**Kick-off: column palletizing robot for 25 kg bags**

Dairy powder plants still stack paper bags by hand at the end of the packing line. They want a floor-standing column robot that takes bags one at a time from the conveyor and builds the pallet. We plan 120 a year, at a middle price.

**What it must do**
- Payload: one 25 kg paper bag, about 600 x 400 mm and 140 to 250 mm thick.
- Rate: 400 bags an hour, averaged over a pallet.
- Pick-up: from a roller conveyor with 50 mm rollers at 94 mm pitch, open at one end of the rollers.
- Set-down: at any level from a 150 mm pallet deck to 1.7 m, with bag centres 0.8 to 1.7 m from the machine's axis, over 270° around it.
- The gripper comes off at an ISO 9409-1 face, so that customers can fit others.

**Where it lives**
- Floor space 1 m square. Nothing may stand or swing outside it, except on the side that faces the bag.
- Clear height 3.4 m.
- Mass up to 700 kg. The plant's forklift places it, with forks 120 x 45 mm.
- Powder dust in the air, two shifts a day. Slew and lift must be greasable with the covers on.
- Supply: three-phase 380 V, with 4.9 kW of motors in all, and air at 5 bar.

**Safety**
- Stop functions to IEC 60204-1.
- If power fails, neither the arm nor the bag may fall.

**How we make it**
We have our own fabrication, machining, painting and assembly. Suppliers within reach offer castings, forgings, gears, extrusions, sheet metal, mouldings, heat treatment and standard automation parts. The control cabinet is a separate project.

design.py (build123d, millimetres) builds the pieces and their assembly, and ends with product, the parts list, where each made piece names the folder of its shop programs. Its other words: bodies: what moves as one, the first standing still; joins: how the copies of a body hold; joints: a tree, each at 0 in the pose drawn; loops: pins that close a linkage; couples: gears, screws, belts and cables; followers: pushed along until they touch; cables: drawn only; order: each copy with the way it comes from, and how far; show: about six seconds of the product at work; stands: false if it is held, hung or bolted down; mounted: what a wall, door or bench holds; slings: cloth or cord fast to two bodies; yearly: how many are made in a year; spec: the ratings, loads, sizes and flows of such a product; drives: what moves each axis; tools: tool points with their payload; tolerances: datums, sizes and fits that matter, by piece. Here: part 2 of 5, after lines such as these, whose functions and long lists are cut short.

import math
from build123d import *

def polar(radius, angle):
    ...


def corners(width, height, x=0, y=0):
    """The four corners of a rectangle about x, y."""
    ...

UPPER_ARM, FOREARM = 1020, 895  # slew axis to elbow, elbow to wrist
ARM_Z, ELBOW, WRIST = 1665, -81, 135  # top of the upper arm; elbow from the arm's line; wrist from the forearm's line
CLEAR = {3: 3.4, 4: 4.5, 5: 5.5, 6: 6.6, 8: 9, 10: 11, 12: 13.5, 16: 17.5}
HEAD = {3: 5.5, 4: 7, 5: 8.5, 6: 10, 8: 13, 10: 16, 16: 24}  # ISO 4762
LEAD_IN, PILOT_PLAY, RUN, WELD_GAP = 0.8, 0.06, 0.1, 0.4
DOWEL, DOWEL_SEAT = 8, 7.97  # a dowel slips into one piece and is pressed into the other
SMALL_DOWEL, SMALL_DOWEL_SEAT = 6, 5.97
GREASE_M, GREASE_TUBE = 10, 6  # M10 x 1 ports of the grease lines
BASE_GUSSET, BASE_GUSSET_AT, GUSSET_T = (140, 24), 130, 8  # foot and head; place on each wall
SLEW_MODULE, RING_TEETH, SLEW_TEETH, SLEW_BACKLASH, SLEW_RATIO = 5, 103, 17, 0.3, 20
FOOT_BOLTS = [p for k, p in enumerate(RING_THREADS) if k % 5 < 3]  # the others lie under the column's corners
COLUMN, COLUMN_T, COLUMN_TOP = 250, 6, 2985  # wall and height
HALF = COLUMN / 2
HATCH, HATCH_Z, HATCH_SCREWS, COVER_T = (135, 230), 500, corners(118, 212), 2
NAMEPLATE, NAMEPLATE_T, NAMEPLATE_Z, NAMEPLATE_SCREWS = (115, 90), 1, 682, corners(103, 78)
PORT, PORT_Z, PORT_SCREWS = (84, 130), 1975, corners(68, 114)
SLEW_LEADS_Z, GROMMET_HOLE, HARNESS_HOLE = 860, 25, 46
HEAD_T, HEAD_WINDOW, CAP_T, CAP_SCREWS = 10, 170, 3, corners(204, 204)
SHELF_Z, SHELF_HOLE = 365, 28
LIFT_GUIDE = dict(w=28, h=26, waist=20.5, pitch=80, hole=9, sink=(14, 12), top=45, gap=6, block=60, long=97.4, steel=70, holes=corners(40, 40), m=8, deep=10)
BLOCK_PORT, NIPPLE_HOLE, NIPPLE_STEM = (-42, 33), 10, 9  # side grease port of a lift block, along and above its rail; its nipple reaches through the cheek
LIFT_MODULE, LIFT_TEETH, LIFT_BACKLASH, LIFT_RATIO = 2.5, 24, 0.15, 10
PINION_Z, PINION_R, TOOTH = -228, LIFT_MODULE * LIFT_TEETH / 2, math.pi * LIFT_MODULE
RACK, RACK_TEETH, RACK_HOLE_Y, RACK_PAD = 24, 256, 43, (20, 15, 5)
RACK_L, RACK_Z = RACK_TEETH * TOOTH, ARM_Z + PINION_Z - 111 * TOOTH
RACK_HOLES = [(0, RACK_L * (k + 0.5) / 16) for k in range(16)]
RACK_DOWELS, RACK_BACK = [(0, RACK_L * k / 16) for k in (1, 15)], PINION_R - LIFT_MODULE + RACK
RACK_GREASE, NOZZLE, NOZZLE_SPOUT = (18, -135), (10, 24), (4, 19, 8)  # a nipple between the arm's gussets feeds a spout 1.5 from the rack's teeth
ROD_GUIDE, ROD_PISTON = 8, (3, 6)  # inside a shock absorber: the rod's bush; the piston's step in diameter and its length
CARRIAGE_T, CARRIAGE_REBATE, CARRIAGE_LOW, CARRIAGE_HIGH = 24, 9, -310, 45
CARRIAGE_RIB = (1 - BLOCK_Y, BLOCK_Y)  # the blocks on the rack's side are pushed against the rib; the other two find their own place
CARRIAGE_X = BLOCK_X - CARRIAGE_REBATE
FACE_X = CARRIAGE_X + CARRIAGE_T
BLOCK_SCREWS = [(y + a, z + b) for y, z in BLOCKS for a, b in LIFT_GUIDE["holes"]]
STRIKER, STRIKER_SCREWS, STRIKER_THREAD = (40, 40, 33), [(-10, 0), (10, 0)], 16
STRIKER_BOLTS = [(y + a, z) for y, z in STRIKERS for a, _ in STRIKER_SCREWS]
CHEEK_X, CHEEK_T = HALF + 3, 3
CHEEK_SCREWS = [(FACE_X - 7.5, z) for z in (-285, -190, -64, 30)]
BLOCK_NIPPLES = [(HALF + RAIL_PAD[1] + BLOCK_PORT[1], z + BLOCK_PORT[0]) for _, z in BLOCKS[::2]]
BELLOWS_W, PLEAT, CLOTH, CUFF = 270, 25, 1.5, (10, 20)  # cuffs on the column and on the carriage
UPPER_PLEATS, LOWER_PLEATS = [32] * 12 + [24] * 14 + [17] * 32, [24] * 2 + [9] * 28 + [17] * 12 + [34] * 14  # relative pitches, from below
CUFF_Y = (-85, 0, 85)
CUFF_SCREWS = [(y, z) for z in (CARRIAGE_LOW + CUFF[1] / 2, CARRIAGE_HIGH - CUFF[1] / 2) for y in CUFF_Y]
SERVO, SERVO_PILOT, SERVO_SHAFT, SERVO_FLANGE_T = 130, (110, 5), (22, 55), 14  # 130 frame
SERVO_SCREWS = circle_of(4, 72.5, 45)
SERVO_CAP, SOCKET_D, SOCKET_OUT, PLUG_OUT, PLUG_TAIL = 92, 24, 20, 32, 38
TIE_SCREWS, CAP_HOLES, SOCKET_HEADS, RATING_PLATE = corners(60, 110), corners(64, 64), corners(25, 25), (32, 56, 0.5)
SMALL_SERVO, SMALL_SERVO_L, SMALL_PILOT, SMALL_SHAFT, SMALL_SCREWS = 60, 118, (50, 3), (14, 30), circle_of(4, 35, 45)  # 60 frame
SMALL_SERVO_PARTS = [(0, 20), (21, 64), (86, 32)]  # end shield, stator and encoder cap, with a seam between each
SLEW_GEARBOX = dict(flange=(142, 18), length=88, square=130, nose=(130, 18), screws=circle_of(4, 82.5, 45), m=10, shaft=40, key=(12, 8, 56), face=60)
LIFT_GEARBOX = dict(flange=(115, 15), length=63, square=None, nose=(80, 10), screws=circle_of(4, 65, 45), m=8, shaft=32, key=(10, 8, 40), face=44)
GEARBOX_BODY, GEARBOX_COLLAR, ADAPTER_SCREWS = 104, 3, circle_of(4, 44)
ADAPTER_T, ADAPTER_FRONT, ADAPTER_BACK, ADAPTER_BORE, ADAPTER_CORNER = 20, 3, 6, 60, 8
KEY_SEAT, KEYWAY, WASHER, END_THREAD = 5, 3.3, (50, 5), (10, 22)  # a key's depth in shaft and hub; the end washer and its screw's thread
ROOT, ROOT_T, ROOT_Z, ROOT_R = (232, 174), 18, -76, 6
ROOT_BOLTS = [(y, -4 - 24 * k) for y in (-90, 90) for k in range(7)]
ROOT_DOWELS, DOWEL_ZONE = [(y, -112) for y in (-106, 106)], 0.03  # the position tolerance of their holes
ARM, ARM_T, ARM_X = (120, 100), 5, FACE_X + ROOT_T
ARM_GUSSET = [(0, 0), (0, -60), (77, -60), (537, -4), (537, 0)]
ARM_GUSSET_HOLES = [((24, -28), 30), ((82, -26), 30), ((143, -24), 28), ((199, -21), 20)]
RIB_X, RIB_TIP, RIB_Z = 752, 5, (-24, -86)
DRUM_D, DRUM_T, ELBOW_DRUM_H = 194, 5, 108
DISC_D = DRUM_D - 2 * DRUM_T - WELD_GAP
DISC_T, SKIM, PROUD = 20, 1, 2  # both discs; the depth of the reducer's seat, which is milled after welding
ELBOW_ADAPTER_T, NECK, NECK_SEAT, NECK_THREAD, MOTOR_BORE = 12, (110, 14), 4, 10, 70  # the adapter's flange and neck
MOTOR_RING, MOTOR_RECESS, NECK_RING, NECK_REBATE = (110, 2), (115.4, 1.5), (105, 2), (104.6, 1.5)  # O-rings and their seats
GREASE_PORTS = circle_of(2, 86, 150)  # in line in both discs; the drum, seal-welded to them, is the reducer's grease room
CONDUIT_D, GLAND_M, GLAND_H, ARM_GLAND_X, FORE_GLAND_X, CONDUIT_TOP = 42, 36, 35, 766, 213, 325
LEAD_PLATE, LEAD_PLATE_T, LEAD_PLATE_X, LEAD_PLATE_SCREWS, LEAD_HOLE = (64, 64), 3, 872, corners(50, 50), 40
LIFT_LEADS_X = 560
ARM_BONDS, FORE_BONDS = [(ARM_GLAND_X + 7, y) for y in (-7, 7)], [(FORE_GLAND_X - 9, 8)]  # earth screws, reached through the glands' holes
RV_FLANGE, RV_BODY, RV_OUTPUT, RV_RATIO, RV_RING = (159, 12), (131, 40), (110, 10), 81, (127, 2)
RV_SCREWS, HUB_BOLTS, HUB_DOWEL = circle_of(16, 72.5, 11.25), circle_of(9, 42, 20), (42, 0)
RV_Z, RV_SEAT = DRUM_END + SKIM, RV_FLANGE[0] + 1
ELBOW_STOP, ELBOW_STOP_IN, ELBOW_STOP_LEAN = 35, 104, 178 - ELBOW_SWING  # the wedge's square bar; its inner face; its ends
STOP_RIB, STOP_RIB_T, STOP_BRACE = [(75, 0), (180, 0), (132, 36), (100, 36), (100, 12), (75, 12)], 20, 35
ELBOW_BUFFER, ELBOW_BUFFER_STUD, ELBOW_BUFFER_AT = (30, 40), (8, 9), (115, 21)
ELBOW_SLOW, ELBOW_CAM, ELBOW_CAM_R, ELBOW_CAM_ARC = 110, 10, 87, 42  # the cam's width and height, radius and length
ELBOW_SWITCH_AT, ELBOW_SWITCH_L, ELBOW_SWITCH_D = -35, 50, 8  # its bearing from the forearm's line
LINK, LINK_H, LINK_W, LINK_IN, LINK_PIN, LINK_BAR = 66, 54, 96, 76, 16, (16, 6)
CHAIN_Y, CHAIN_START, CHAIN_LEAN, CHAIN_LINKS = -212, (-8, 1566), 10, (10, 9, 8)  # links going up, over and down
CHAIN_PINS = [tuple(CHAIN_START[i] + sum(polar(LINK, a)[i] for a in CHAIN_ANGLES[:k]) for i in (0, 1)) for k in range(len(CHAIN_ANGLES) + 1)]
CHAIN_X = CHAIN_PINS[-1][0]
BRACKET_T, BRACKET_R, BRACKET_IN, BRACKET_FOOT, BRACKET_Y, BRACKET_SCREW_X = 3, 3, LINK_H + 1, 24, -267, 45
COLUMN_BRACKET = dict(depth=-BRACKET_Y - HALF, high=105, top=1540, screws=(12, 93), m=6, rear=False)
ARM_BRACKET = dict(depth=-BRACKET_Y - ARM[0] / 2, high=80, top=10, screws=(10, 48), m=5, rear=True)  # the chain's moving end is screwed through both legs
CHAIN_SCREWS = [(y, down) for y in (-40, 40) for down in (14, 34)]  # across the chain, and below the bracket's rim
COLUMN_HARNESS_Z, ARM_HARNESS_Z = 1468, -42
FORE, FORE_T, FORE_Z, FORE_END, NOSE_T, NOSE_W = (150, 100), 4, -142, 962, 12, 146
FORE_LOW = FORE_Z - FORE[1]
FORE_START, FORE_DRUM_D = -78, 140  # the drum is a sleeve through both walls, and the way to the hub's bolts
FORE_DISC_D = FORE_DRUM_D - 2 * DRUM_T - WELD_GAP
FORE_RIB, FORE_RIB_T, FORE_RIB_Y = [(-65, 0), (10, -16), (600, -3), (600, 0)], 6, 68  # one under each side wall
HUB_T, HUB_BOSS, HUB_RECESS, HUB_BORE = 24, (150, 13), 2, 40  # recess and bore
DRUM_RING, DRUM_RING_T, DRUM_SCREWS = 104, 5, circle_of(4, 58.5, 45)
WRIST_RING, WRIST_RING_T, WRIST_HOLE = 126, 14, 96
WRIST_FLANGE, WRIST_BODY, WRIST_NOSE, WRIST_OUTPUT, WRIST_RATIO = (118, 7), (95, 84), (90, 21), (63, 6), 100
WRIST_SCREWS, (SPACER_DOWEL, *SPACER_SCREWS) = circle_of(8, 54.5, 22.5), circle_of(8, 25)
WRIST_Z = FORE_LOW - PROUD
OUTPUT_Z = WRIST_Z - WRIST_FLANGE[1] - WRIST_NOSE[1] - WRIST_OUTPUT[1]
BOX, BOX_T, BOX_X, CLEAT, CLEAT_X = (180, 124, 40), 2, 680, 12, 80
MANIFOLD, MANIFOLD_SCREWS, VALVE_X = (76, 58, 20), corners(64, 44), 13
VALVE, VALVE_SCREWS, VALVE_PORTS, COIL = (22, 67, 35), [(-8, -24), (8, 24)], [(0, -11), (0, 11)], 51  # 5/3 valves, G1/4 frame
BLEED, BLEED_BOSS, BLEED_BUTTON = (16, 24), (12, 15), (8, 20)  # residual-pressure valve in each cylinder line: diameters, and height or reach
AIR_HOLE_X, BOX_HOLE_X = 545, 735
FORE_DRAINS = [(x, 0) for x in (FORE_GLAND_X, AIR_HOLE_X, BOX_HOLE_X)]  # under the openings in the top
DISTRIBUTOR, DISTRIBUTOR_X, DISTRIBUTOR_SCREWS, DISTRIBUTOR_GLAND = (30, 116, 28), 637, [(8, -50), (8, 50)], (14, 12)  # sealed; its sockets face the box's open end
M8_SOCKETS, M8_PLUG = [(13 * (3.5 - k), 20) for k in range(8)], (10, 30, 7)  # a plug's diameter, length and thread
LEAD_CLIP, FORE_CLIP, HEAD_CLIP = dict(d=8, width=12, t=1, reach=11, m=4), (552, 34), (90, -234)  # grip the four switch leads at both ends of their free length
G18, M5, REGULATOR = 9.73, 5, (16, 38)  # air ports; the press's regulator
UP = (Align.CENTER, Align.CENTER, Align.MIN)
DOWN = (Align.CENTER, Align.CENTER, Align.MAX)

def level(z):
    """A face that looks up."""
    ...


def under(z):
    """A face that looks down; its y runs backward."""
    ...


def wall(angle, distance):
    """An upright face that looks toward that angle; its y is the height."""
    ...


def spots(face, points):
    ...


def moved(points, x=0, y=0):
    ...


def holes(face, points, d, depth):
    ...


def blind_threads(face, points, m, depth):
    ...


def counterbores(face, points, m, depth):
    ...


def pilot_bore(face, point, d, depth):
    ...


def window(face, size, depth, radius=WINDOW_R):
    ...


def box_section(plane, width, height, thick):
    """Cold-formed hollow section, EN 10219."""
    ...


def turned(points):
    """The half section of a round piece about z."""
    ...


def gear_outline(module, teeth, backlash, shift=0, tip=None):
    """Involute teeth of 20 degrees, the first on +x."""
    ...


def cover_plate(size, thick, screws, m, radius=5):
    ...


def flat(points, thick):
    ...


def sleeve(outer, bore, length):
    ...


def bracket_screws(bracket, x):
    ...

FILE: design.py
def absorber_body(absorber):
    """Threaded hydraulic shock absorber; z = 0 is its nose, which is the end stop."""
    with BuildPart() as body:
        Cylinder(absorber["m"] / 2, absorber["length"], align=DOWN)
        chamfer(body.edges().filter_by(GeomType.CIRCLE), LEAD_IN)
        holes(level(0), [(0, 0)], absorber["rod"] + RUN, ROD_GUIDE)
        holes(level(-ROD_GUIDE), [(0, 0)], absorber["rod"] + ROD_PISTON[0] + RUN, absorber["stroke"] + ROD_PISTON[1])
    return body.part


def absorber_rod(absorber):
    """z = 0 is its tip; the unit's own spring pushes it out."""
    with BuildPart() as rod:
        Cylinder(absorber["rod"] / 2, absorber["stroke"] + ROD_GUIDE, align=DOWN)
        with Locations(level(-absorber["stroke"] - ROD_GUIDE)):
            Cylinder((absorber["rod"] + ROD_PISTON[0]) / 2, ROD_PISTON[1], align=DOWN)
    return rod.part


CUFF_THREADS = [(y, HEAD_T / 2) for y in CUFF_Y]


def make_bellows_shelf():
    with BuildPart() as shelf:
        with Locations((HALF, 0)):
            Box(FACE_X - HALF, BELLOWS_W, HEAD_T, align=(Align.MIN, Align.CENTER, Align.MIN))
        holes(level(HEAD_T), FOOT_BOLTS[:3], SHELF_HOLE, HEAD_T)  # the front foot bolts go in through these
        blind_threads(wall(0, FACE_X), CUFF_THREADS[::2], 4, 9)
    return shelf.part


def make_head_plate():
    with BuildPart() as plate:
        with BuildSketch():
            with Locations(((FACE_X - HALF - 5) / 2, 0)):
                RectangleRounded(FACE_X + HALF + 5, BELLOWS_W, 5)
        extrude(amount=HEAD_T)
        window(level(HEAD_T), (HEAD_WINDOW, HEAD_WINDOW), HEAD_T)
        holes(level(HEAD_T), CAP_SCREWS, 8, HEAD_T)
        blind_threads(wall(0, FACE_X), CUFF_THREADS[::2], 4, 9)
    return plate.part


def make_column_cap():
    return cover_plate((COLUMN, COLUMN), CAP_T, CAP_SCREWS, 8, 12)


def make_hatch():
    return cover_plate(HATCH, COVER_T, HATCH_SCREWS, 5)


def make_port_cover():
    return cover_plate(PORT, COVER_T, PORT_SCREWS, 5)


def make_nameplate():
    return cover_plate(NAMEPLATE, NAMEPLATE_T, NAMEPLATE_SCREWS, 3, 3)


def chain_holes(bracket):
    """The screws of the chain's end, on a leg of the bracket."""
    return [(CHAIN_Y - BRACKET_Y - bracket["depth"] + y, bracket["high"] - down) for y, down in CHAIN_SCREWS]


def bent_section(points, outer_corners, inner_corners):
    with BuildSketch() as section:
        Polygon(*points, align=None)
        for radius, indices in ((BRACKET_R + BRACKET_T, outer_corners), (BRACKET_R, inner_corners)):
            fillet([section.vertices().sort_by_distance((*points[k], 0))[0] for k in indices], radius)
    return section.sketch


def chain_bracket(bracket):
    """Foot, front leg and web of a top hat that stands out along -y; so deep a hat is bent in two pieces and welded."""
    inner, outer, depth, t = BRACKET_IN / 2, BRACKET_IN / 2 + BRACKET_T, bracket["depth"], BRACKET_T
    points = [(outer + BRACKET_FOOT, 0), (inner, 0), (inner, t - depth), (-outer, t - depth), (-outer, -depth), (outer, -depth), (outer, -t), (outer + BRACKET_FOOT, -t)]
    with BuildPart() as hat:
        extrude(bent_section(points, (1, 5), (2, 6)), amount=bracket["high"], dir=(0, 0, 1))
        holes(wall(270, t), [(BRACKET_SCREW_X, z) for z in bracket["screws"]], CLEAR[bracket["m"]], t)
        holes(wall(0, outer), chain_holes(bracket), CLEAR[5], t)
    return hat.part


def bracket_stay(bracket):
    """The hat's rear leg and foot."""
    inner, outer, depth, t = BRACKET_IN / 2, BRACKET_IN / 2 + BRACKET_T, bracket["depth"], BRACKET_T
    points = [(-inner, 0), (-outer - BRACKET_FOOT, 0), (-outer - BRACKET_FOOT, -t), (-outer, -t), (-outer, t - depth), (-inner, t - depth)]
    with BuildPart() as stay:
        extrude(bent_section(points, (0,), (3,)), amount=bracket["high"], dir=(0, 0, 1))
        holes(wall(270, t), [(-BRACKET_SCREW_X, z) for z in bracket["screws"]], CLEAR[bracket["m"]], t)
        if bracket["rear"]:
            holes(wall(0, -inner), chain_holes(bracket), CLEAR[5], t)
    return stay.part


def make_column_bracket():
    return chain_bracket(COLUMN_BRACKET)


def make_column_stay():
    return bracket_stay(COLUMN_BRACKET)


def make_arm_bracket():
    return chain_bracket(ARM_BRACKET)


def make_arm_stay():
    return bracket_stay(ARM_BRACKET)


def rail_section(guide, play):
    w, n, h = guide["w"] / 2 + play, guide["waist"] / 2 + play, guide["h"]
    side = [(w, 0), (w, 0.45 * h), (n, 0.58 * h), (n, 0.68 * h), (w, 0.8 * h), (w, 0.95 * h + play), (w - 0.05 * h, h + play)]
    with BuildSketch(Plane.XZ) as section:
        Polygon(*side, *[(-x, z) for x, z in side[::-1]], align=None)
    return section.sketch


def profile_rail(guide, length, points):
    with BuildPart() as rail:
        extrude(rail_section(guide, 0), amount=length / 2, both=True)
        holes(level(guide["h"]), points, guide["hole"], guide["h"])
        holes(level(guide["h"]), points, *guide["sink"])
    return rail.part


def rail_block(guide):
    height = guide["top"] - guide["gap"]
    with BuildPart() as block:
        with Locations(level(guide["gap"])):
            Box(guide["block"], guide["steel"], height, align=UP)
            Box(guide["block"] - 2, guide["long"], height - 2, align=UP)
        extrude(rail_section(guide, RUN), amount=guide["long"], both=True, mode=Mode.SUBTRACT)
        holes(level(guide["top"]), guide["holes"], guide["m"], guide["deep"])
    return block.part


BLOCK_SIDES = [wall(a, LIFT_GUIDE["block"] / 2 - 1) * Pos(s * BLOCK_PORT[0], BLOCK_PORT[1]) for a, s in ((0, 1), (180, -1))]


def make_lift_block():
    with BuildPart() as block:
        add(rail_block(LIFT_GUIDE))
        for side in BLOCK_SIDES:
            holes(side, [(0, 0)], 6, 8)
    return block.part


def make_rack():
    """Its pitch line is x = 0; both ends lie in the middle of a gap."""
    slope, tip, root = math.tan(math.radians(20)), -LIFT_MODULE, 1.25 * LIFT_MODULE
    teeth = [(x, (k + 0.5) * TOOTH + s * (TOOTH / 4 + x * slope)) for k in range(RACK_TEETH) for s, x in ((-1, root), (-1, tip), (1, tip), (1, root))]
    with BuildPart() as rack:
        with BuildSketch():
            Polygon((RACK + tip, 0), (RACK + tip, RACK_L), (root, RACK_L), *teeth[::-1], (root, 0), align=None)
        extrude(amount=RACK, dir=(0, 0, 1))
        counterbores(level(RACK), moved(RACK_HOLES, RACK_HOLE_Y - PINION_R), 6, RACK)
        holes(level(RACK), moved(RACK_DOWELS, RACK_HOLE_Y - PINION_R), SMALL_DOWEL, RACK)
    return rack.part


def cable_gland(m, flats, high, bore):
    with BuildPart() as gland:
        with BuildSketch():
            RegularPolygon(flats / 2, 6, major_radius=False)
        extrude(amount=6)
        Cylinder(flats / 2 - 1, high, align=UP)
        Cylinder(m / 2, 8, align=DOWN)
        holes(level(high), [(0, 0)], bore, high + 8)
    return gland.part


def grommet(hole, thick):
    r, barb = hole / 2, min(1.5, 0.06 * hole)
    with BuildPart() as ring:
        revolve(turned([(r - 2, 2), (r + 3, 2), (r + 3, 0), (r, 0), (r, -thick), (r + barb, -thick), (r + barb - 0.5, -thick - 2), (r - 2, -thick - 2)]), Axis.Z)
    return ring.part


def bellows(length, pitches, cuffs):
    """Three pleated sides, with a flat cuff at each end of the front; cuffs: height and screws of the lower and the upper one."""
    stations = [length * (sum(pitches[:k // 2]) + (k % 2) * pitches[min(k // 2, len(pitches) - 1)] / 2) / sum(pitches) for k in range(2 * len(pitches) + 1)]
    folds = []
    for k, z in enumerate(stations):
        x, y = FACE_X + CLOTH - PLEAT * (k % 2), BELLOWS_W / 2 - PLEAT * (k % 2) - (BELLOWS_W / 2 - HALF - CHEEK_T) * (k in (0, len(stations) - 1))
        band = [(CHEEK_X, y), (x, y), (x, -y), (CHEEK_X, -y), (CHEEK_X, CLOTH - y), (x - 2 * CLOTH, CLOTH - y), (x - 2 * CLOTH, y - CLOTH), (CHEEK_X, y - CLOTH)]
        folds.append(Wire.make_polygon([(*p, z) for p in band]))
    with BuildPart() as cover:
        add(Solid.make_loft(folds, ruled=True))
        for (height, screws), z in zip(cuffs, (-cuffs[0][0] / 2, length + cuffs[1][0] / 2)):
            with Locations(wall(0, FACE_X) * Pos(0, z)):
                Box(COLUMN, height, CLOTH, align=UP)
            holes(wall(0, FACE_X + CLOTH), [(y, z) for y in screws], CLEAR[4], CLOTH)
    return cover.part


def make_lower_bellows():
    return bellows(ARM_Z + CARRIAGE_LOW - SHELF_Z - HEAD_T, LOWER_PLEATS, [(CUFF[0], CUFF_Y[::2]), (CUFF[1], CUFF_Y)])


def make_upper_bellows():
    return bellows(COLUMN_TOP - ARM_Z - CARRIAGE_HIGH, UPPER_PLEATS, [(CUFF[1], CUFF_Y), (CUFF[0], CUFF_Y[::2])])


# ================================================================ drag chain; x along a link, z across the chain
LINK_MID = (LINK_W + LINK_IN) / 4


def link_plates(start, end, ears):
    """Two side plates from start to end; ears: (x, outer) of each rounded end."""
    step, reach = LINK_MID - LINK_IN / 2, LINK_H / 2 + 1
    with BuildPart() as plates:
        with BuildSketch():
            with Locations(((start + end) / 2, 0)):
                Rectangle(end - start, LINK_H)
            with Locations(*[(x, 0) for x, _ in ears]):
                Circle(LINK_H / 2)
        extrude(amount=LINK_W / 2, both=True)
        Box(6 * LINK, LINK_H, LINK_IN, mode=Mode.SUBTRACT)
        for x, outer in ears:
            with Locations(*[(x, 0, s * (LINK_MID + (-step if outer else step) / 2)) for s in (-1, 1)]):
                Box(2 * reach, LINK_H, step + 0.4, mode=Mode.SUBTRACT)
            holes(level(LINK_W / 2), [(x, 0)], LINK_PIN + 0.4 * outer, LINK_W)
    return plates.part


def make_chain_link():
    with BuildPart() as link:
        add(link_plates(0, LINK, [(0, True), (LINK, False)]))
        with Locations(*[(LINK / 2, s * (LINK_H - LINK_BAR[1]) / 2) for s in (-1, 1)]):
            Box(*LINK_BAR, LINK_IN)
    return link.part


def make_chain_pin():
    with BuildPart() as pin:
        Cylinder(LINK_PIN / 2, (LINK_W - LINK_IN) / 2 + 0.5, align=UP)
    return pin.part


def chain_end_holes(rim):
    return [(-rim - down, y) for y, down in CHAIN_SCREWS]


CHAIN_WALLS = [side * Plane.XZ.offset(BRACKET_IN / 2).location for side in (Location(), Rot(180, 0, 0))]  # front and rear


def chain_end(rim, outer, walls):
    """The pin is at the origin, the bracket's rim at x = -rim."""
    tail = rim + CHAIN_SCREWS[1][1] + 8
    with BuildPart() as end:
        add(link_plates(-max(rim, LINK_H / 2) - 10, 0, [(0, outer)]))
        for face in walls:
            with Locations(face * Pos(-tail, 0)):
                Box(tail - LINK_H / 2 - 3, LINK_W, 6, align=(Align.MIN, Align.CENTER, Align.MAX))
            holes(face, chain_end_holes(rim), 5, 6)
    return end.part


FIXED_RIM, MOVING_RIM = CHAIN_START[1] - COLUMN_BRACKET["top"], CHAIN_PINS[-1][1] - ARM_Z - ARM_BRACKET["top"]


# ================================================================ drives; z = 0 is the mounting face, the motor lies toward +z
def motor_frame(side, relief):
    with BuildSketch() as frame:
        Rectangle(side, side)
        with Locations(*corners(side, side)):
            RectangleRounded(2 * relief, 2 * relief, relief / 3, mode=Mode.SUBTRACT)
    return frame.sketch


def rotor_profile(shaft, length, play):
    """Journals and magnet drum, from the flange inward."""
    journal, drum = shaft[0] / 2 + 2 + play, 1.5 * shaft[0] + play
    return [(journal, -2), (journal, 20 - play), (drum, 20 - play), (drum, length - 30 + play), (journal, length - 30 + play), (journal, length - 8 + play), (0, length - 8 + play)]


def servo_sockets(size):
    """Tips of the power and the encoder socket."""
    return [wall(0, SERVO / 2 + SOCKET_OUT) * Pos(0, size[0] - 40), wall(0, SERVO_CAP / 2 + SOCKET_OUT) * Pos(0, size[0] + size[1] / 2)]


def servo_case(size):
    length, cap = size
    with BuildPart() as case:
        Box(SERVO, SERVO, SERVO_FLANGE_T, align=UP)
        chamfer(case.edges().filter_by(Axis.Z), ADAPTER_CORNER)
        extrude(motor_frame(SERVO - 4, 20), amount=length)
        extrude(level(length - 22) * motor_frame(SERVO, 21), amount=22)
        with BuildSketch(level(length)):
            RectangleRounded(SERVO_CAP, SERVO_CAP, 24)
        extrude(amount=cap)
        chamfer(case.edges().group_by(Axis.Z)[-1], 3)
        Cylinder(SERVO_PILOT[0] / 2 - PILOT_PLAY / 2, SERVO_PILOT[1], align=DOWN)
        for tip in servo_sockets(size):
            with Locations(tip):
                Cylinder(SOCKET_D / 2, SOCKET_OUT + 4, align=DOWN)
            with Locations(tip * level(4 - SOCKET_OUT)):
                Box(32, 32, 8, align=DOWN)
                with Locations(*SOCKET_HEADS):
                    Cylinder(2.5, 2, align=UP)
        with Locations(*spots(level(length), TIE_SCREWS)):
            Cylinder(4.5, 4, align=UP)
        holes(level(length + cap), CAP_HOLES, 7, 3)
        with Locations(wall(90, SERVO / 2 - 2) * Pos(0, length / 2)):
            Box(*RATING_PLATE, align=UP)
        revolve(turned([(0, -SERVO_PILOT[1]), (SERVO_SHAFT[0] / 2 + 2 + RUN / 2, -SERVO_PILOT[1]), *rotor_profile(SERVO_SHAFT, length, RUN / 2)[1:]]), Axis.Z, mode=Mode.SUBTRACT)
        holes(level(SERVO_FLANGE_T), SERVO_SCREWS, CLEAR[8], SERVO_FLANGE_T)
    return case.part


def servo_rotor(shaft, length, m):
    r = shaft[0] / 2
    with BuildPart() as rotor:
        revolve(turned([(0, -shaft[1]), (r - LEAD_IN, -shaft[1]), (r, LEAD_IN - shaft[1]), (r, -2), *rotor_profile(shaft, length, 0)]), Axis.Z)
        with Locations((r, 0, -shaft[1])):
            Box(shaft[0] / 4, shaft[0] / 4, 0.55 * shaft[1], align=UP)  # its key
        holes(under(-shaft[1]), [(0, 0)], m, SHAFT_THREAD)
    return rotor.part


def input_gear(shaft, sun):
    """A reducer's input hub, keyed and screwed on the motor's shaft, with the blank of its sun gear; z = 0 is the motor's face."""
    r, end = shaft[0] / 2, -shaft[1]
    with BuildPart() as hub:
        revolve(turned([(r, -12), (r + 7, -12), (r + 7, end - 4), (sun[0] / 2, end - 4), (sun[0] / 2, end - 4 - sun[1]), (0, end - 4 - sun[1]), (0, end), (r, end)]), Axis.Z)
        with Locations((r, 0, end)):
            Box(shaft[0] / 4 + 0.04, shaft[0] / 4 + 0.04, shaft[1], align=UP, mode=Mode.SUBTRACT)
        holes(level(end), [(0, 0)], CLEAR[sun[2]], 4 + sun[1])
    return hub.part


SUN, RV_SUN, SMALL_SUN, SHAFT_THREAD = (16, 14, 6), (16, 53, 6), (10, 16, 4), 16  # diameter, length and screw


def make_small_servo():
    with BuildPart() as case:
        Box(SMALL_SERVO, SMALL_SERVO, 7, align=UP)
        extrude(motor_frame(SMALL_SERVO - 2, 10), amount=SMALL_SERVO_L)
        for z, height in SMALL_SERVO_PARTS:
            extrude(level(z) * motor_frame(SMALL_SERVO, 10), amount=height)
        with Locations(wall(270, SMALL_SERVO / 2) * Pos(0, 52)):
            Box(26, 44, RATING_PLATE[2], align=UP)
        chamfer(case.edges().group_by(Axis.Z)[-1], 1.5)
        Cylinder(SMALL_PILOT[0] / 2 - PILOT_PLAY / 2, SMALL_PILOT[1], align=DOWN)
        with Locations(*spots(wall(180, SMALL_SERVO / 2), [(0, SMALL_SERVO_L - 15), (0, SMALL_SERVO_L - 48)])):
            Box(24, 16, 13, align=UP)
        revolve(turned([(0, -SMALL_PILOT[1]), (SMALL_SHAFT[0] / 2 + 2 + RUN / 2, -SMALL_PILOT[1]), *rotor_profile(SMALL_SHAFT, SMALL_SERVO_L - 20, RUN / 2)[1:]]), Axis.Z, mode=Mode.SUBTRACT)
        holes(level(7), SMALL_SCREWS, CLEAR[5], 7)
    return case.part


def make_motor_plug():
    """Angled and keyed; its lead leaves along +y."""
    with BuildPart() as plug:
        with Locations(level(-12)):
            Cylinder(16, 20, align=UP)
        Cylinder(13, PLUG_OUT + 12, align=UP)
        fillet(plug.edges().group_by(Axis.Z)[-1], 6)
        with Locations(level(PLUG_OUT - 2) * Rot(-90, 0, 0)):
            Cylinder(11, PLUG_TAIL, align=UP)
        holes(level(0), [(0, 0)], SOCKET_D, 12)
    return plug.part


def shaft_shoulder(gearbox):
    return -gearbox["nose"][1] - GEARBOX_COLLAR


def shaft_end(gearbox):
    """It stops short of the pinion's face, so that the end washer clamps."""
    return shaft_shoulder(gearbox) - gearbox["face"] + 1


def carrier_profile(gearbox, play):
    """The output journal and planet carrier of a shaft-output reducer."""
    top, journal, carrier = gearbox["length"] + ADAPTER_T - ADAPTER_FRONT - SERVO_SHAFT[1] - 5 + play, gearbox["shaft"] / 2 + 5 + play, 42 + play
    return [(journal, shaft_shoulder(gearbox)), (journal, 4 - play), (carrier, 4 - play), (carrier, top)], top


def gearbox_case(gearbox):
    (side, thick), (pilot, nose), length, square = gearbox["flange"], gearbox["nose"], gearbox["length"], gearbox["square"]
    profile, top = carrier_profile(gearbox, RUN / 2)
    with BuildPart() as case:
        Box(side, side, thick, align=UP)
        chamfer(case.edges().filter_by(Axis.Z), 6)
        Cylinder(GEARBOX_BODY / 2 - PILOT_PLAY / 2, length, align=UP)
        Cylinder(pilot / 2 - PILOT_PLAY / 2, nose, align=DOWN)
        chamfer(case.edges().group_by(Axis.Z)[0] + case.edges().group_by(Axis.Z)[-1], LEAD_IN)
        if square:
            extrude(motor_frame(square, 18), amount=length - ADAPTER_FRONT - 1)
        with Locations(wall(180, (square or GEARBOX_BODY) / 2 + 1) * Pos(0, thick + 22)):
            Box(50, 30, 10, align=DOWN)  # pad of its rating plate
        revolve(turned([(0, profile[0][1]), *profile, (19, top), (19, length), (0, length)]), Axis.Z, mode=Mode.SUBTRACT)
        holes(level(thick), gearbox["screws"], CLEAR[gearbox["m"]], thick)
        holes(level(length), ADAPTER_SCREWS, 6, 14)
    return case.part


def key_outline(gearbox):
    width, _, length = gearbox["key"]
    with BuildSketch(wall(0, gearbox["shaft"] / 2 - KEY_SEAT) * Pos(0, (shaft_shoulder(gearbox) + shaft_end(gearbox)) / 2)) as outline:
        SlotOverall(length, width, rotation=90)
    return outline.sketch


def gearbox_output(gearbox):
    profile, top = carrier_profile(gearbox, 0)
    r, end = gearbox["shaft"] / 2 - 0.01, shaft_end(gearbox)
    with BuildPart() as output:
        revolve(turned([(0, end), (r - LEAD_IN, end), (r, end + LEAD_IN), (r, profile[0][1]), *profile, (0, top)]), Axis.Z)
        holes(level(top), [(0, 0)], SUN[0] + 1, SUN[1] + SUN[2])
        holes(under(end), [(0, 0)], *END_THREAD)
        extrude(key_outline(gearbox), amount=gearbox["key"][1], mode=Mode.SUBTRACT)
    return output.part


def parallel_key(gearbox):
    with BuildPart() as key:
        extrude(key_outline(gearbox), amount=gearbox["key"][1])
    return key.part


def make_motor_adapter():
    top = level(ADAPTER_T)
    with BuildPart() as adapter:
        Box(SERVO, SERVO, ADAPTER_T, align=UP)
        chamfer(adapter.edges().filter_by(Axis.Z), ADAPTER_CORNER)
        pilot_bore(top, (0, 0), SERVO_PILOT[0], ADAPTER_BACK)
        pilot_bore(under(0), (0, 0), GEARBOX_BODY, ADAPTER_FRONT)
        holes(top, [(0, 0)], ADAPTER_BORE, ADAPTER_T)
        counterbores(level(ADAPTER_T - ADAPTER_BACK), ADAPTER_SCREWS, 6, ADAPTER_T)
        holes(top, SERVO_SCREWS, 8, ADAPTER_T)
    return adapter.part


def pinion(module, teeth, backlash, gearbox):
    face, bore = gearbox["face"], gearbox["shaft"]
    with BuildPart() as gear:
        with BuildSketch() as outline:
            add(gear_outline(module, teeth, backlash))
            fillet([v for v in outline.vertices() if math.hypot(v.X, v.Y) < module * (teeth / 2 - 1.2)], 0.48 * module)
        extrude(amount=face, dir=(0, 0, 1))
        pilot_bore(level(face), (0, 0), bore, face)
        Box(bore / 2 + KEYWAY, gearbox["key"][0], face, align=(Align.MIN, Align.CENTER, Align.MIN), mode=Mode.SUBTRACT)
    return gear.part


def make_slew_pinion():
    return pinion(SLEW_MODULE, SLEW_TEETH, SLEW_BACKLASH, SLEW_GEARBOX)


def make_lift_pinion():
    return pinion(LIFT_MODULE, LIFT_TEETH, LIFT_BACKLASH, LIFT_GEARBOX)


def make_end_washer():
    """It bridges a pinion's bore and bears the end screw's whole preload, so it is hardened and tempered."""
    with BuildPart() as washer:
        Cylinder(WASHER[0] / 2, WASHER[1], align=UP)
        chamfer(washer.edges().group_by(Axis.Z)[-1], LEAD_IN)
        holes(level(WASHER[1]), [(0, 0)], CLEAR[END_THREAD[0]], WASHER[1])
    return washer.part


def flange_output_profile(journal, end, top, play):
    r, collar = journal / 2 + play, journal / 2 + 5 + play
    return [(r, end), (r, -4 - play), (collar, -4 - play), (collar, top - 6 + play), (r, top - 6 + play), (r, top + play)]


def make_rv_case():
    with BuildPart() as case:
        Cylinder(RV_FLANGE[0] / 2, RV_FLANGE[1], align=DOWN)
        Cylinder(RV_BODY[0] / 2 - PILOT_PLAY / 2, RV_BODY[1], align=UP)
        chamfer(case.edges().group_by(Axis.Z)[-1], LEAD_IN)
        revolve(turned([(0, -RV_FLANGE[1]), *flange_output_profile(RV_OUTPUT[0] - PILOT_PLAY, -RV_FLANGE[1], RV_BODY[1], RUN / 2), (0, RV_BODY[1] + RUN / 2)]), Axis.Z, mode=Mode.SUBTRACT)
        revolve(turned(corners(3, 2.8, RV_BODY[0] / 2, 9)), Axis.Z, mode=Mode.SUBTRACT)  # O-ring groove
        holes(under(-RV_FLANGE[1]), [(0, 0)], RV_OUTPUT[0] + 15, 6)  # seat of the lip seal
        holes(level(0), RV_SCREWS, CLEAR[6], RV_FLANGE[1])
    return case.part


def make_rv_seal():
    r = RV_OUTPUT[0] / 2
    with BuildPart() as seal:
        revolve(turned([(r + 1, 0), (r + 7.5, 0), (r + 7.5, 6), (r + 6, 6), (r + 6, 1.5), (r + 2.5, 1.5), (r + 1.5, 5), (r, 4)]), Axis.Z)
    return seal.part


def make_rv_output():
    end = -RV_FLANGE[1] - RV_OUTPUT[1]
    with BuildPart() as output:
        revolve(turned([(0, end), *flange_output_profile(RV_OUTPUT[0] - PILOT_PLAY, end, RV_BODY[1], 0), (0, RV_BODY[1])]), Axis.Z)
        chamfer(output.edges().group_by(Axis.Z)[0], LEAD_IN)
        holes(level(RV_BODY[1]), [(0, 0)], RV_SUN[0] + 1, 28)
        holes(under(end), HUB_BOLTS, 10, 20)
        holes(under(end), [HUB_DOWEL], DOWEL, 12)
    return output.part


WRIST_CARRIER = WRIST_BODY[1] - SMALL_SHAFT[1] - 5


def make_wrist_case():
    nose = -WRIST_FLANGE[1] - WRIST_NOSE[1]
    with BuildPart() as case:
        Cylinder(WRIST_FLANGE[0] / 2, WRIST_FLANGE[1], align=DOWN)
        Cylinder(WRIST_NOSE[0] / 2, -nose, align=DOWN)
        Cylinder(WRIST_BODY[0] / 2 - PILOT_PLAY / 2, WRIST_BODY[1], align=UP)
        chamfer(case.edges().group_by(Axis.Z)[-1] + case.edges().group_by(Axis.Z)[0], LEAD_IN)
        revolve(turned([(0, nose), *flange_output_profile(WRIST_OUTPUT[0] - PILOT_PLAY, nose, WRIST_CARRIER, RUN / 2), (0, WRIST_CARRIER + RUN / 2)]), Axis.Z, mode=Mode.SUBTRACT)
        holes(level(WRIST_BODY[1]), [(0, 0)], SMALL_SHAFT[0] + 16, WRIST_BODY[1] - WRIST_CARRIER)
        pilot_bore(level(WRIST_BODY[1]), (0, 0), SMALL_PILOT[0], SMALL_PILOT[1] + 1)
        holes(level(WRIST_BODY[1]), SMALL_SCREWS, 5, 12)
        holes(level(0), WRIST_SCREWS, CLEAR[5], WRIST_FLANGE[1])
    return case.part


def make_wrist_output():
    end = OUTPUT_Z - WRIST_Z
    with BuildPart() as output:
        revolve(turned([(0, end), *flange_output_profile(WRIST_OUTPUT[0] - PILOT_PLAY, end, WRIST_CARRIER, 0), (0, WRIST_CARRIER)]), Axis.Z)
        chamfer(output.edges().group_by(Axis.Z)[0], LEAD_IN)
        holes(level(WRIST_CARRIER), [(0, 0)], SMALL_SUN[0] + 1, SMALL_SUN[1] + SMALL_SUN[2])
        holes(under(end), SPACER_SCREWS, 6, 12)
        holes(under(end), [SPACER_DOWEL], SMALL_DOWEL, 8)
    return output.part


# ================================================================ carriage and upper arm
def make_carriage():
    """Lies on its back: x across the column, y the height."""
    front, height, middle = level(CARRIAGE_T), CARRIAGE_HIGH - CARRIAGE_LOW, (CARRIAGE_HIGH + CARRIAGE_LOW) / 2
    with BuildPart() as plate:
        with Locations((sum(CARRIAGE_RIB) / 2, middle)):
            Box(CARRIAGE_RIB[1] - CARRIAGE_RIB[0], height, CARRIAGE_T, align=UP)
        with Locations((0, middle, CARRIAGE_T)):
            Box(COLUMN, height, CARRIAGE_T - CARRIAGE_REBATE, align=DOWN)
        counterbores(front, BLOCK_SCREWS, 8, CARRIAGE_T)
        counterbores(front, STRIKER_BOLTS, 8, CARRIAGE_T)
        holes(front, ROOT_BOLTS, 10, CARRIAGE_T)
        holes(front, ROOT_DOWELS, DOWEL_SEAT, CARRIAGE_T)
        pilot_bore(front, (0, PINION_Z), LIFT_GEARBOX["nose"][0], CARRIAGE_T)
        holes(front, moved(LIFT_GEARBOX["screws"], 0, PINION_Z), LIFT_GEARBOX["m"], CARRIAGE_T)
        holes(front, [RACK_GREASE], 6, CARRIAGE_T)
        blind_threads(front, CUFF_SCREWS, 4, 9)
        for angle, s in ((0, 1), (180, -1)):
            blind_threads(wall(angle, HALF), [(s * z, x - CARRIAGE_X) for x, z in CHEEK_SCREWS], 4, 9)
    return plate.part


def make_striker():
    with BuildPart() as striker:
        Box(*STRIKER, align=DOWN)
        blind_threads(level(0), STRIKER_SCREWS, 8, STRIKER_THREAD)
    return striker.part


def make_carriage_cheek():
    with BuildPart() as cheek:
        with Locations((CHEEK_X, CARRIAGE_LOW)):
            Box(FACE_X - CHEEK_X, CARRIAGE_HIGH - CARRIAGE_LOW, CHEEK_T, align=Align.MIN)
        holes(level(CHEEK_T), CHEEK_SCREWS, CLEAR[4], CHEEK_T)
        holes(level(CHEEK_T), BLOCK_NIPPLES, NIPPLE_HOLE, CHEEK_T)
    return cheek.part


def make_root_plate():
    with BuildPart() as plate:
        with BuildSketch():
            with Locations((0, ROOT_Z)):
                RectangleRounded(*ROOT, ROOT_R)
        extrude(amount=ROOT_T)
        holes(level(ROOT_T), ROOT_BOLTS, CLEAR[10], ROOT_T)
        holes(level(ROOT_T), ROOT_DOWELS, DOWEL, ROOT_T)
        holes(level(ROOT_T), [RACK_GREASE], 6, ROOT_T)
    return plate.part


def cope_x(width):
    """How near a tube of that width comes to the axis of its drum."""
    return math.sqrt((DRUM_D / 2) ** 2 - (width / 2) ** 2)


ARM_END = UPPER_ARM - cope_x(ARM[0]) - 1


def make_arm_tube():
    top, side = level(0), wall(270, ARM[0] / 2)
    with BuildPart() as tube:
        extrude(box_section(wall(0, ARM_X) * Pos(0, -ARM[1] / 2), *ARM, ARM_T), amount=ARM_END - ARM_X)
        holes(top, [(UPPER_ARM, 0)], DRUM_D, ARM[1])
        holes(top, [(ARM_GLAND_X, 0)], GLAND_M, ARM_T)
        holes(top, [(LEAD_PLATE_X, 0)], LEAD_HOLE, ARM_T)
        holes(top, moved(LEAD_PLATE_SCREWS, LEAD_PLATE_X), 4, ARM_T)
        holes(under(-ARM[1]), [(LIFT_LEADS_X, 0)], GROMMET_HOLE, ARM_T)
        holes(under(-ARM[1]), ARM_BONDS, 6, ARM_T)
        holes(side, [(CHAIN_X, ARM_HARNESS_Z)], HARNESS_HOLE, ARM_T)
        holes(side, bracket_screws(ARM_BRACKET, CHAIN_X), ARM_BRACKET["m"], ARM_T)
    return tube.part


def make_arm_gusset():
    with BuildPart() as gusset:
        add(flat(ARM_GUSSET, GUSSET_T))
        for point, d in ARM_GUSSET_HOLES:
            holes(level(GUSSET_T), [point], d, GUSSET_T)
    return gusset.part


def make_arm_rib():
    """About the elbow's axis; it runs out against the drum."""
    y, end = ARM[0] / 2, polar(DRUM_D / 2, 110)
    with BuildPart() as rib:
        add(flat([(RIB_X - UPPER_ARM, y), (end[0], y), (end[0], end[1] + 3), (RIB_X - UPPER_ARM, y + RIB_TIP)], GUSSET_T))
        holes(level(GUSSET_T), [(0, 0)], DRUM_D, GUSSET_T)
    return rib.part


def make_elbow_drum():
    return sleeve(DRUM_D, DRUM_D - 2 * DRUM_T, ELBOW_DRUM_H)

def make_motor_disc():
    top = level(DISC_T)
    with BuildPart() as disc:
        Cylinder(DISC_D / 2, DISC_T, align=UP)
        pilot_bore(top, (0, 0), NECK[0], NECK_SEAT)
        holes(top, [(0, 0)], MOTOR_BORE, DISC_T)
        blind_threads(level(DISC_T - NECK_SEAT), ADAPTER_SCREWS, 6, NECK_THREAD)
        holes(top, GREASE_PORTS, 6, DISC_T)
    return disc.part


def make_elbow_adapter():
    """z = 0 is the motor's face."""
    top, height = level(0), ELBOW_ADAPTER_T + NECK[1]
    with BuildPart() as adapter:
        Box(SERVO, SERVO, ELBOW_ADAPTER_T, align=DOWN)
        chamfer(adapter.edges().filter_by(Axis.Z), ADAPTER_CORNER)
        Cylinder(NECK[0] / 2 - PILOT_PLAY / 2, height - NECK_REBATE[1], align=DOWN)
        Cylinder(NECK_REBATE[0] / 2, height, align=DOWN)
        holes(top, [(0, 0)], *MOTOR_RECESS)
        pilot_bore(level(-MOTOR_RECESS[1]), (0, 0), SERVO_PILOT[0], ADAPTER_BACK - MOTOR_RECESS[1])
        holes(top, [(0, 0)], ADAPTER_BORE, height)
        counterbores(level(-ADAPTER_BACK), ADAPTER_SCREWS, 6, height)
        holes(top, SERVO_SCREWS, 8, ELBOW_ADAPTER_T)
    return adapter.part


GREASE_DRAINS = [(x, -y) for x, y in GREASE_PORTS]


def make_reducer_disc():
    """Its seat, which looks down in the arm, is the upper face."""
    top, seat = level(DISC_T), level(DISC_T - SKIM)
    with BuildPart() as disc:
        Cylinder(DISC_D / 2, DISC_T, align=UP)
        holes(top, [(0, 0)], RV_SEAT, SKIM)
        pilot_bore(seat, (0, 0), RV_BODY[0], DISC_T)
        blind_threads(seat, RV_SCREWS, 6, 12)
        holes(top, GREASE_DRAINS, 6, DISC_T)
    return disc.part


def stop_end(x):
    """Half the length of the arm's stop, at that distance from the axis."""
    lean = math.radians(ELBOW_STOP_LEAN)
    return x * math.tan(lean) - (STOP_RIB_T / 2 + ELBOW_BUFFER[1]) / math.cos(lean)


def make_arm_stop():
    """About the elbow's axis."""
    near, far = ELBOW_STOP_IN, ELBOW_STOP_IN + ELBOW_STOP
    return flat([(near, -stop_end(near)), (far, -stop_end(far)), (far, stop_end(far)), (near, stop_end(near))], ELBOW_STOP)


def make_elbow_cam():
    with BuildPart() as cam:
        revolve(turned(corners(ELBOW_CAM, ELBOW_CAM, ELBOW_CAM_R, ELBOW_CAM / 2)), Axis.Z, ELBOW_CAM_ARC)
    return cam.part


def make_lead_plate():
    with BuildPart() as plate:
        add(cover_plate(LEAD_PLATE, LEAD_PLATE_T, LEAD_PLATE_SCREWS, 4))
        holes(level(LEAD_PLATE_T), [(0, 0)], GROMMET_HOLE, LEAD_PLATE_T)
    return plate.part


def make_conduit_gland():
    with BuildPart() as gland:
        with BuildSketch():
            RegularPolygon(24, 6, major_radius=False)
        extrude(amount=8)
        Cylinder(CONDUIT_D / 2 + 4, GLAND_H, align=UP)
        Cylinder(GLAND_M / 2, 10, align=DOWN)
        holes(level(GLAND_H), [(0, 0)], CONDUIT_D + 1, GLAND_H - 10)
        holes(level(GLAND_H), [(0, 0)], GLAND_M - 6, GLAND_H + 10)
    return gland.part


def grease_nipple(stem=0):
    with BuildPart() as nipple:
        with BuildSketch():
            RegularPolygon(3.5, 6, major_radius=False)
        extrude(amount=3 + stem)
        revolve(turned([(0, -6), (3, -6), (3, 0), (2.2, 3), (2.2, 6 + stem), (3.2, 8 + stem), (2.2, 10 + stem), (0, 10 + stem)]), Axis.Z)
    return nipple.part


def make_line_nipple():
    """A nipple outside the wall, and a push-in socket for the grease line inside."""
    with BuildPart() as nipple:
        with BuildSketch():
            RegularPolygon(6.5, 6, major_radius=False)
        extrude(amount=4)
        revolve(turned([(0, -20), (GREASE_M / 2, -20), (GREASE_M / 2, 0), (2.2, 4), (2.2, 8), (3.2, 10), (2.2, 12), (0, 12)]), Axis.Z)
        holes(under(-20), [(0, 0)], GREASE_TUBE + 0.2, 14)
    return nipple.part


def make_rack_nozzle():
    (d, length), (spout, height, reach) = NOZZLE, NOZZLE_SPOUT
    with BuildPart() as nozzle:
        Cylinder(d / 2, length, align=UP)
        Cylinder(3, 6, align=DOWN)
        with Locations(wall(0, reach) * Pos(0, height)):
            Cylinder(spout / 2, reach, align=DOWN)
        holes(under(-6), [(0, 0)], 3, height + 8)
        holes(wall(0, reach), [(0, height)], 2, reach)
    return nozzle.part


# ================================================================ forearm
def make_fore_drum():
    return sleeve(FORE_DRUM_D, FORE_DRUM_D - 2 * DRUM_T, FORE[1])


def make_hub_disc():
    top = level(HUB_T)
    with BuildPart() as hub:
        Cylinder(FORE_DISC_D / 2, HUB_T, align=UP)
        with Locations(top):
            Cylinder(HUB_BOSS[0] / 2, HUB_BOSS[1], align=DOWN)
        pilot_bore(top, (0, 0), RV_OUTPUT[0], HUB_RECESS)
        holes(top, [(0, 0)], HUB_BORE, HUB_T)
        holes(top, HUB_BOLTS, CLEAR[10], HUB_T)
        holes(top, [HUB_DOWEL], DOWEL_SEAT, HUB_T)
    return hub.part


def make_fore_stop():
    with BuildPart() as rib:
        add(flat(STOP_RIB, STOP_RIB_T))
        holes(level(STOP_RIB_T), [ELBOW_BUFFER_AT], ELBOW_BUFFER_STUD[0], STOP_RIB_T)
    return rib.part


def make_stop_brace():
    with BuildPart() as brace:
        with BuildSketch() as outline:
            Rectangle(FORE[0] - 2 * FORE_T - WELD_GAP, STOP_BRACE, align=(Align.CENTER, Align.MAX))
            chamfer(outline.vertices().group_by(Axis.Y)[-1], FORE_T + 1)
        extrude(amount=GUSSET_T)
    return brace.part


def make_drum_ring():
    with BuildPart() as ring:
        Cylinder(FORE_DISC_D / 2, DRUM_RING_T, align=UP)
        holes(level(DRUM_RING_T), [(0, 0)], DRUM_RING, DRUM_RING_T)
        holes(level(DRUM_RING_T), DRUM_SCREWS, 4, DRUM_RING_T)
    return ring.part


def make_drum_cover():
    with BuildPart() as cover:
        Cylinder(FORE_DISC_D / 2 - 1, COVER_T, align=UP)
        holes(level(COVER_T), DRUM_SCREWS, CLEAR[4], COVER_T)
    return cover.part


FORE_THREADS = moved(DISTRIBUTOR_SCREWS, DISTRIBUTOR_X) + moved([FORE_CLIP], 0, LEAD_CLIP["reach"])
ELBOW_SWITCH = polar(ELBOW_CAM_R, ELBOW_SWITCH_AT)


def make_fore_tube():
    top = level(FORE_Z)
    with BuildPart() as tube:
        extrude(box_section(wall(0, FORE_START) * Pos(0, FORE_Z - FORE[1] / 2), *FORE, FORE_T), amount=FORE_END - FORE_START)
        holes(top, [(0, 0)], FORE_DRUM_D + WELD_GAP, FORE[1])
        holes(top, [ELBOW_SWITCH], ELBOW_SWITCH_D, FORE_T)
        holes(top, [(FORE_GLAND_X, 0)], GLAND_M, FORE_T)
        holes(top, [(AIR_HOLE_X, 0), (BOX_HOLE_X, 0)], GROMMET_HOLE, FORE_T)
        holes(top, FORE_THREADS, 4, FORE_T)
        holes(under(FORE_LOW), FORE_BONDS, 6, FORE_T)
        holes(top, [(FOREARM, 0)], WRIST_HOLE, FORE_T)
        holes(under(FORE_LOW), FORE_DRAINS, CLEAR[6], FORE_T)
        holes(under(FORE_LOW), [(FOREARM, 0)], WRIST_RING + WELD_GAP, FORE_T)
    return tube.part


def make_fore_tail():
    with BuildPart() as cap:
        with BuildSketch():
            RectangleRounded(*FORE, 2 * FORE_T)
        extrude(amount=FORE_T)
    return cap.part


def make_fore_rib():
    return flat(FORE_RIB, FORE_RIB_T)


def make_fore_nose():
    with BuildPart() as nose:
        with BuildSketch():
            Polygon((0, -NOSE_W / 2), (NOSE_T, NOSE_T - NOSE_W / 2), (NOSE_T, NOSE_W / 2 - NOSE_T), (0, NOSE_W / 2), align=None)
        extrude(amount=FORE[1] / 2, both=True)
    return nose.part


def make_wrist_ring():
    """Its seat, which looks down in the arm, is the upper face."""
    with BuildPart() as ring:
        Cylinder(WRIST_RING / 2, WRIST_RING_T, align=UP)
        pilot_bore(level(WRIST_RING_T), (0, 0), WRIST_BODY[0], WRIST_RING_T)
        holes(level(WRIST_RING_T), WRIST_SCREWS, 5, WRIST_RING_T)
    return ring.part


CLEAT_L = BOX[1] - 2 * BOX_T - 0.4


def make_box_cleat():
    with BuildPart() as cleat:
        Box(CLEAT, CLEAT_L, CLEAT, align=UP)
        for angle in (90, 270):
            blind_threads(wall(angle, CLEAT_L / 2), [(0, CLEAT / 2)], 4, 9)
    return cleat.part


BOX_SCREWS = [(s * CLEAT_X, CLEAT / 2) for s in (-1, 1)]


def make_valve_box():
    length, width, height = BOX
    with BuildPart() as box:
        with BuildSketch(Plane.YZ):
            RectangleRounded(width, 2 * height, 2 * BOX_T)
            RectangleRounded(width - 2 * BOX_T, 2 * (height - BOX_T), BOX_T, mode=Mode.SUBTRACT)
            Rectangle(width, height, align=(Align.CENTER, Align.MAX), mode=Mode.SUBTRACT)
        extrude(amount=length / 2, both=True)
        holes(level(height), MANIFOLD_SCREWS, CLEAR[4], BOX_T)
        for angle in (90, 270):
            holes(wall(angle, width / 2), BOX_SCREWS, CLEAR[4], BOX_T)
    return box.part


def make_distributor():
    length, _, height = DISTRIBUTOR
    with BuildPart() as box:
        Box(*DISTRIBUTOR, align=UP)
        fillet(box.edges().filter_by(Axis.Z), 3)
        with Locations(wall(0, length / 2) * Pos(0, height / 2)):
            Cylinder(DISTRIBUTOR_GLAND[0] / 2, DISTRIBUTOR_GLAND[1], align=UP)
        holes(wall(180, length / 2), M8_SOCKETS, 8, M8_PLUG[2] + 1)
        holes(level(height), DISTRIBUTOR_SCREWS, CLEAR[4], height)
        holes(level(height), DISTRIBUTOR_SCREWS, 8, 7)
    return box.part


def make_m8_plug():
    d, length, thread = M8_PLUG
    with BuildPart() as plug:
        revolve(turned([(0, -thread), (4, -thread), (4, 0), (d / 2, 0), (d / 2, 10), (d / 2 - 0.5, 10), (d / 2 - 0.5, length - 10), (3, length), (0, length)]), Axis.Z)
    return plug.part


def standoff(m, length, stud_length):
    with BuildPart() as post:
        with BuildSketch():
            RegularPolygon(HEAD[m] / 2, 6, major_radius=False)
        extrude(amount=length)
        Cylinder(m / 2, stud_length, align=DOWN)
        holes(level(length), [(0, 0)], m, 2 * m)
    return post.part


VALVE_BOLTS = [(s * VALVE_X + x, y) for s in (-1, 1) for x, y in VALVE_SCREWS]
MANIFOLD_PORTS = [(y, MANIFOLD[2] / 2) for y in (-13, 0, 13)]


def make_manifold():
    with BuildPart() as manifold:
        Box(*MANIFOLD, align=UP)
        holes(level(MANIFOLD[2]), MANIFOLD_SCREWS, CLEAR[4], MANIFOLD[2])
        holes(level(MANIFOLD[2]), VALVE_BOLTS, 3, 8)
        holes(wall(180, MANIFOLD[0] / 2), MANIFOLD_PORTS[1:2], G18, 8)
        holes(wall(0, MANIFOLD[0] / 2), MANIFOLD_PORTS[::2], G18, 8)
        holes(wall(180, MANIFOLD[0] / 2), MANIFOLD_PORTS[1:2], 6, MANIFOLD[0] - 15)
        holes(wall(0, MANIFOLD[0] / 2), MANIFOLD_PORTS[::2], 6, MANIFOLD[0] - 15)
        holes(level(MANIFOLD[2]), [(s * VALVE_X, y) for s in (-1, 1) for y, _ in MANIFOLD_PORTS], 5, MANIFOLD[2] / 2)
    return manifold.part


def make_valve_body():
    with BuildPart() as valve:
        Box(*VALVE, align=UP)
        holes(level(VALVE[2]), VALVE_SCREWS, CLEAR[3], VALVE[2])
        holes(level(VALVE[2]), VALVE_PORTS, G18, 8)
    return valve.part


def make_valve_coil():
    """Pilot, coil and plug; z = 0 is the valve's underside, the coil points along +y."""
    with BuildPart() as coil:
        with Locations((0, 0, 3)):
            Box(VALVE[0], COIL - 8, 29, align=(Align.CENTER, Align.MIN, Align.MIN))
        with Locations((0, COIL - 23, 32)):
            Box(VALVE[0] - 1, 29, 28, align=UP)
        with Locations(wall(90, COIL - 8) * Pos(0, 17.5)):
            Cylinder(7, 8, align=UP)
        with Locations(wall(90, COIL - 10) * Pos(0, 46)):
            Cylinder(7, 12, align=UP)
    return coil.part


def straight_fitting(tube, thread=G18):
    with BuildPart() as fitting:
        with BuildSketch():
            RegularPolygon(tube / 2 + 3, 6, major_radius=False)
        extrude(amount=8)
        Cylinder(tube / 2 + 2.5, 20, align=UP)
        Cylinder(thread / 2, 6, align=DOWN)
        holes(level(20), [(0, 0)], tube + 0.2, 15)
        holes(level(20), [(0, 0)], 5, 26)
    return fitting.part


def make_bleed_valve():
    """It lets the air through; its button, on +x, vents the line."""
    d, height = BLEED
    with BuildPart() as valve:
        with BuildSketch():
            RegularPolygon(7, 6, major_radius=False)
        extrude(amount=5)
        with Locations(level(5)):
            Cylinder(d / 2, height - 5, align=UP)
        Cylinder(G18 / 2, 6, align=DOWN)
        with Locations(wall(0, 0) * Pos(0, height / 2)):
            for size, reach in (BLEED_BOSS, BLEED_BUTTON):
                Cylinder(size / 2, reach, align=UP)
        holes(level(height), [(0, 0)], G18, 8)
        holes(level(height), [(0, 0)], 5, height + 6)
    return valve.part


def make_press_regulator():
    d, length = REGULATOR
    with BuildPart() as regulator:
        with BuildSketch():
            RegularPolygon(7, 6, major_radius=False)
        extrude(amount=6)
        with Locations(level(6)):
            Cylinder(d / 2, length - 6, align=UP)
        Cylinder(G18 / 2, 6, align=DOWN)
        holes(level(length), [(0, 0)], 8.2, 15)
        holes(level(length), [(0, 0)], 5, length + 6)
    return regulator.part


def make_silencer():
    with BuildPart() as silencer:
        revolve(turned([(0, -6), (G18 / 2, -6), (G18 / 2, 0), (6.5, 0), (6.5, 4), (5.5, 4), (4, 16), (0, 16)]), Axis.Z)
    return silencer.part


FITTING_OUT, FITTING_ARM = 17, 18


def swivel_fitting(ways, thread=(M5, 4)):
    """Push-in elbow or branch tee with a speed screw; its arms point along y."""
    with BuildPart() as fitting:
        Cylinder(thread[0] / 2, thread[1], align=DOWN)
        Cylinder(6, FITTING_OUT + 8, align=UP)
        Cylinder(3.5, FITTING_OUT + 15, align=UP)
        for s in ways:
            with Locations(level(FITTING_OUT) * Rot(-90 * s, 0, 0)):
                Cylinder(6.5, FITTING_ARM, align=UP)
            holes(level(FITTING_OUT) * Rot(-90 * s, 0, 0) * level(FITTING_ARM), [(0, 0)], 8.2, 11)
    return fitting.part
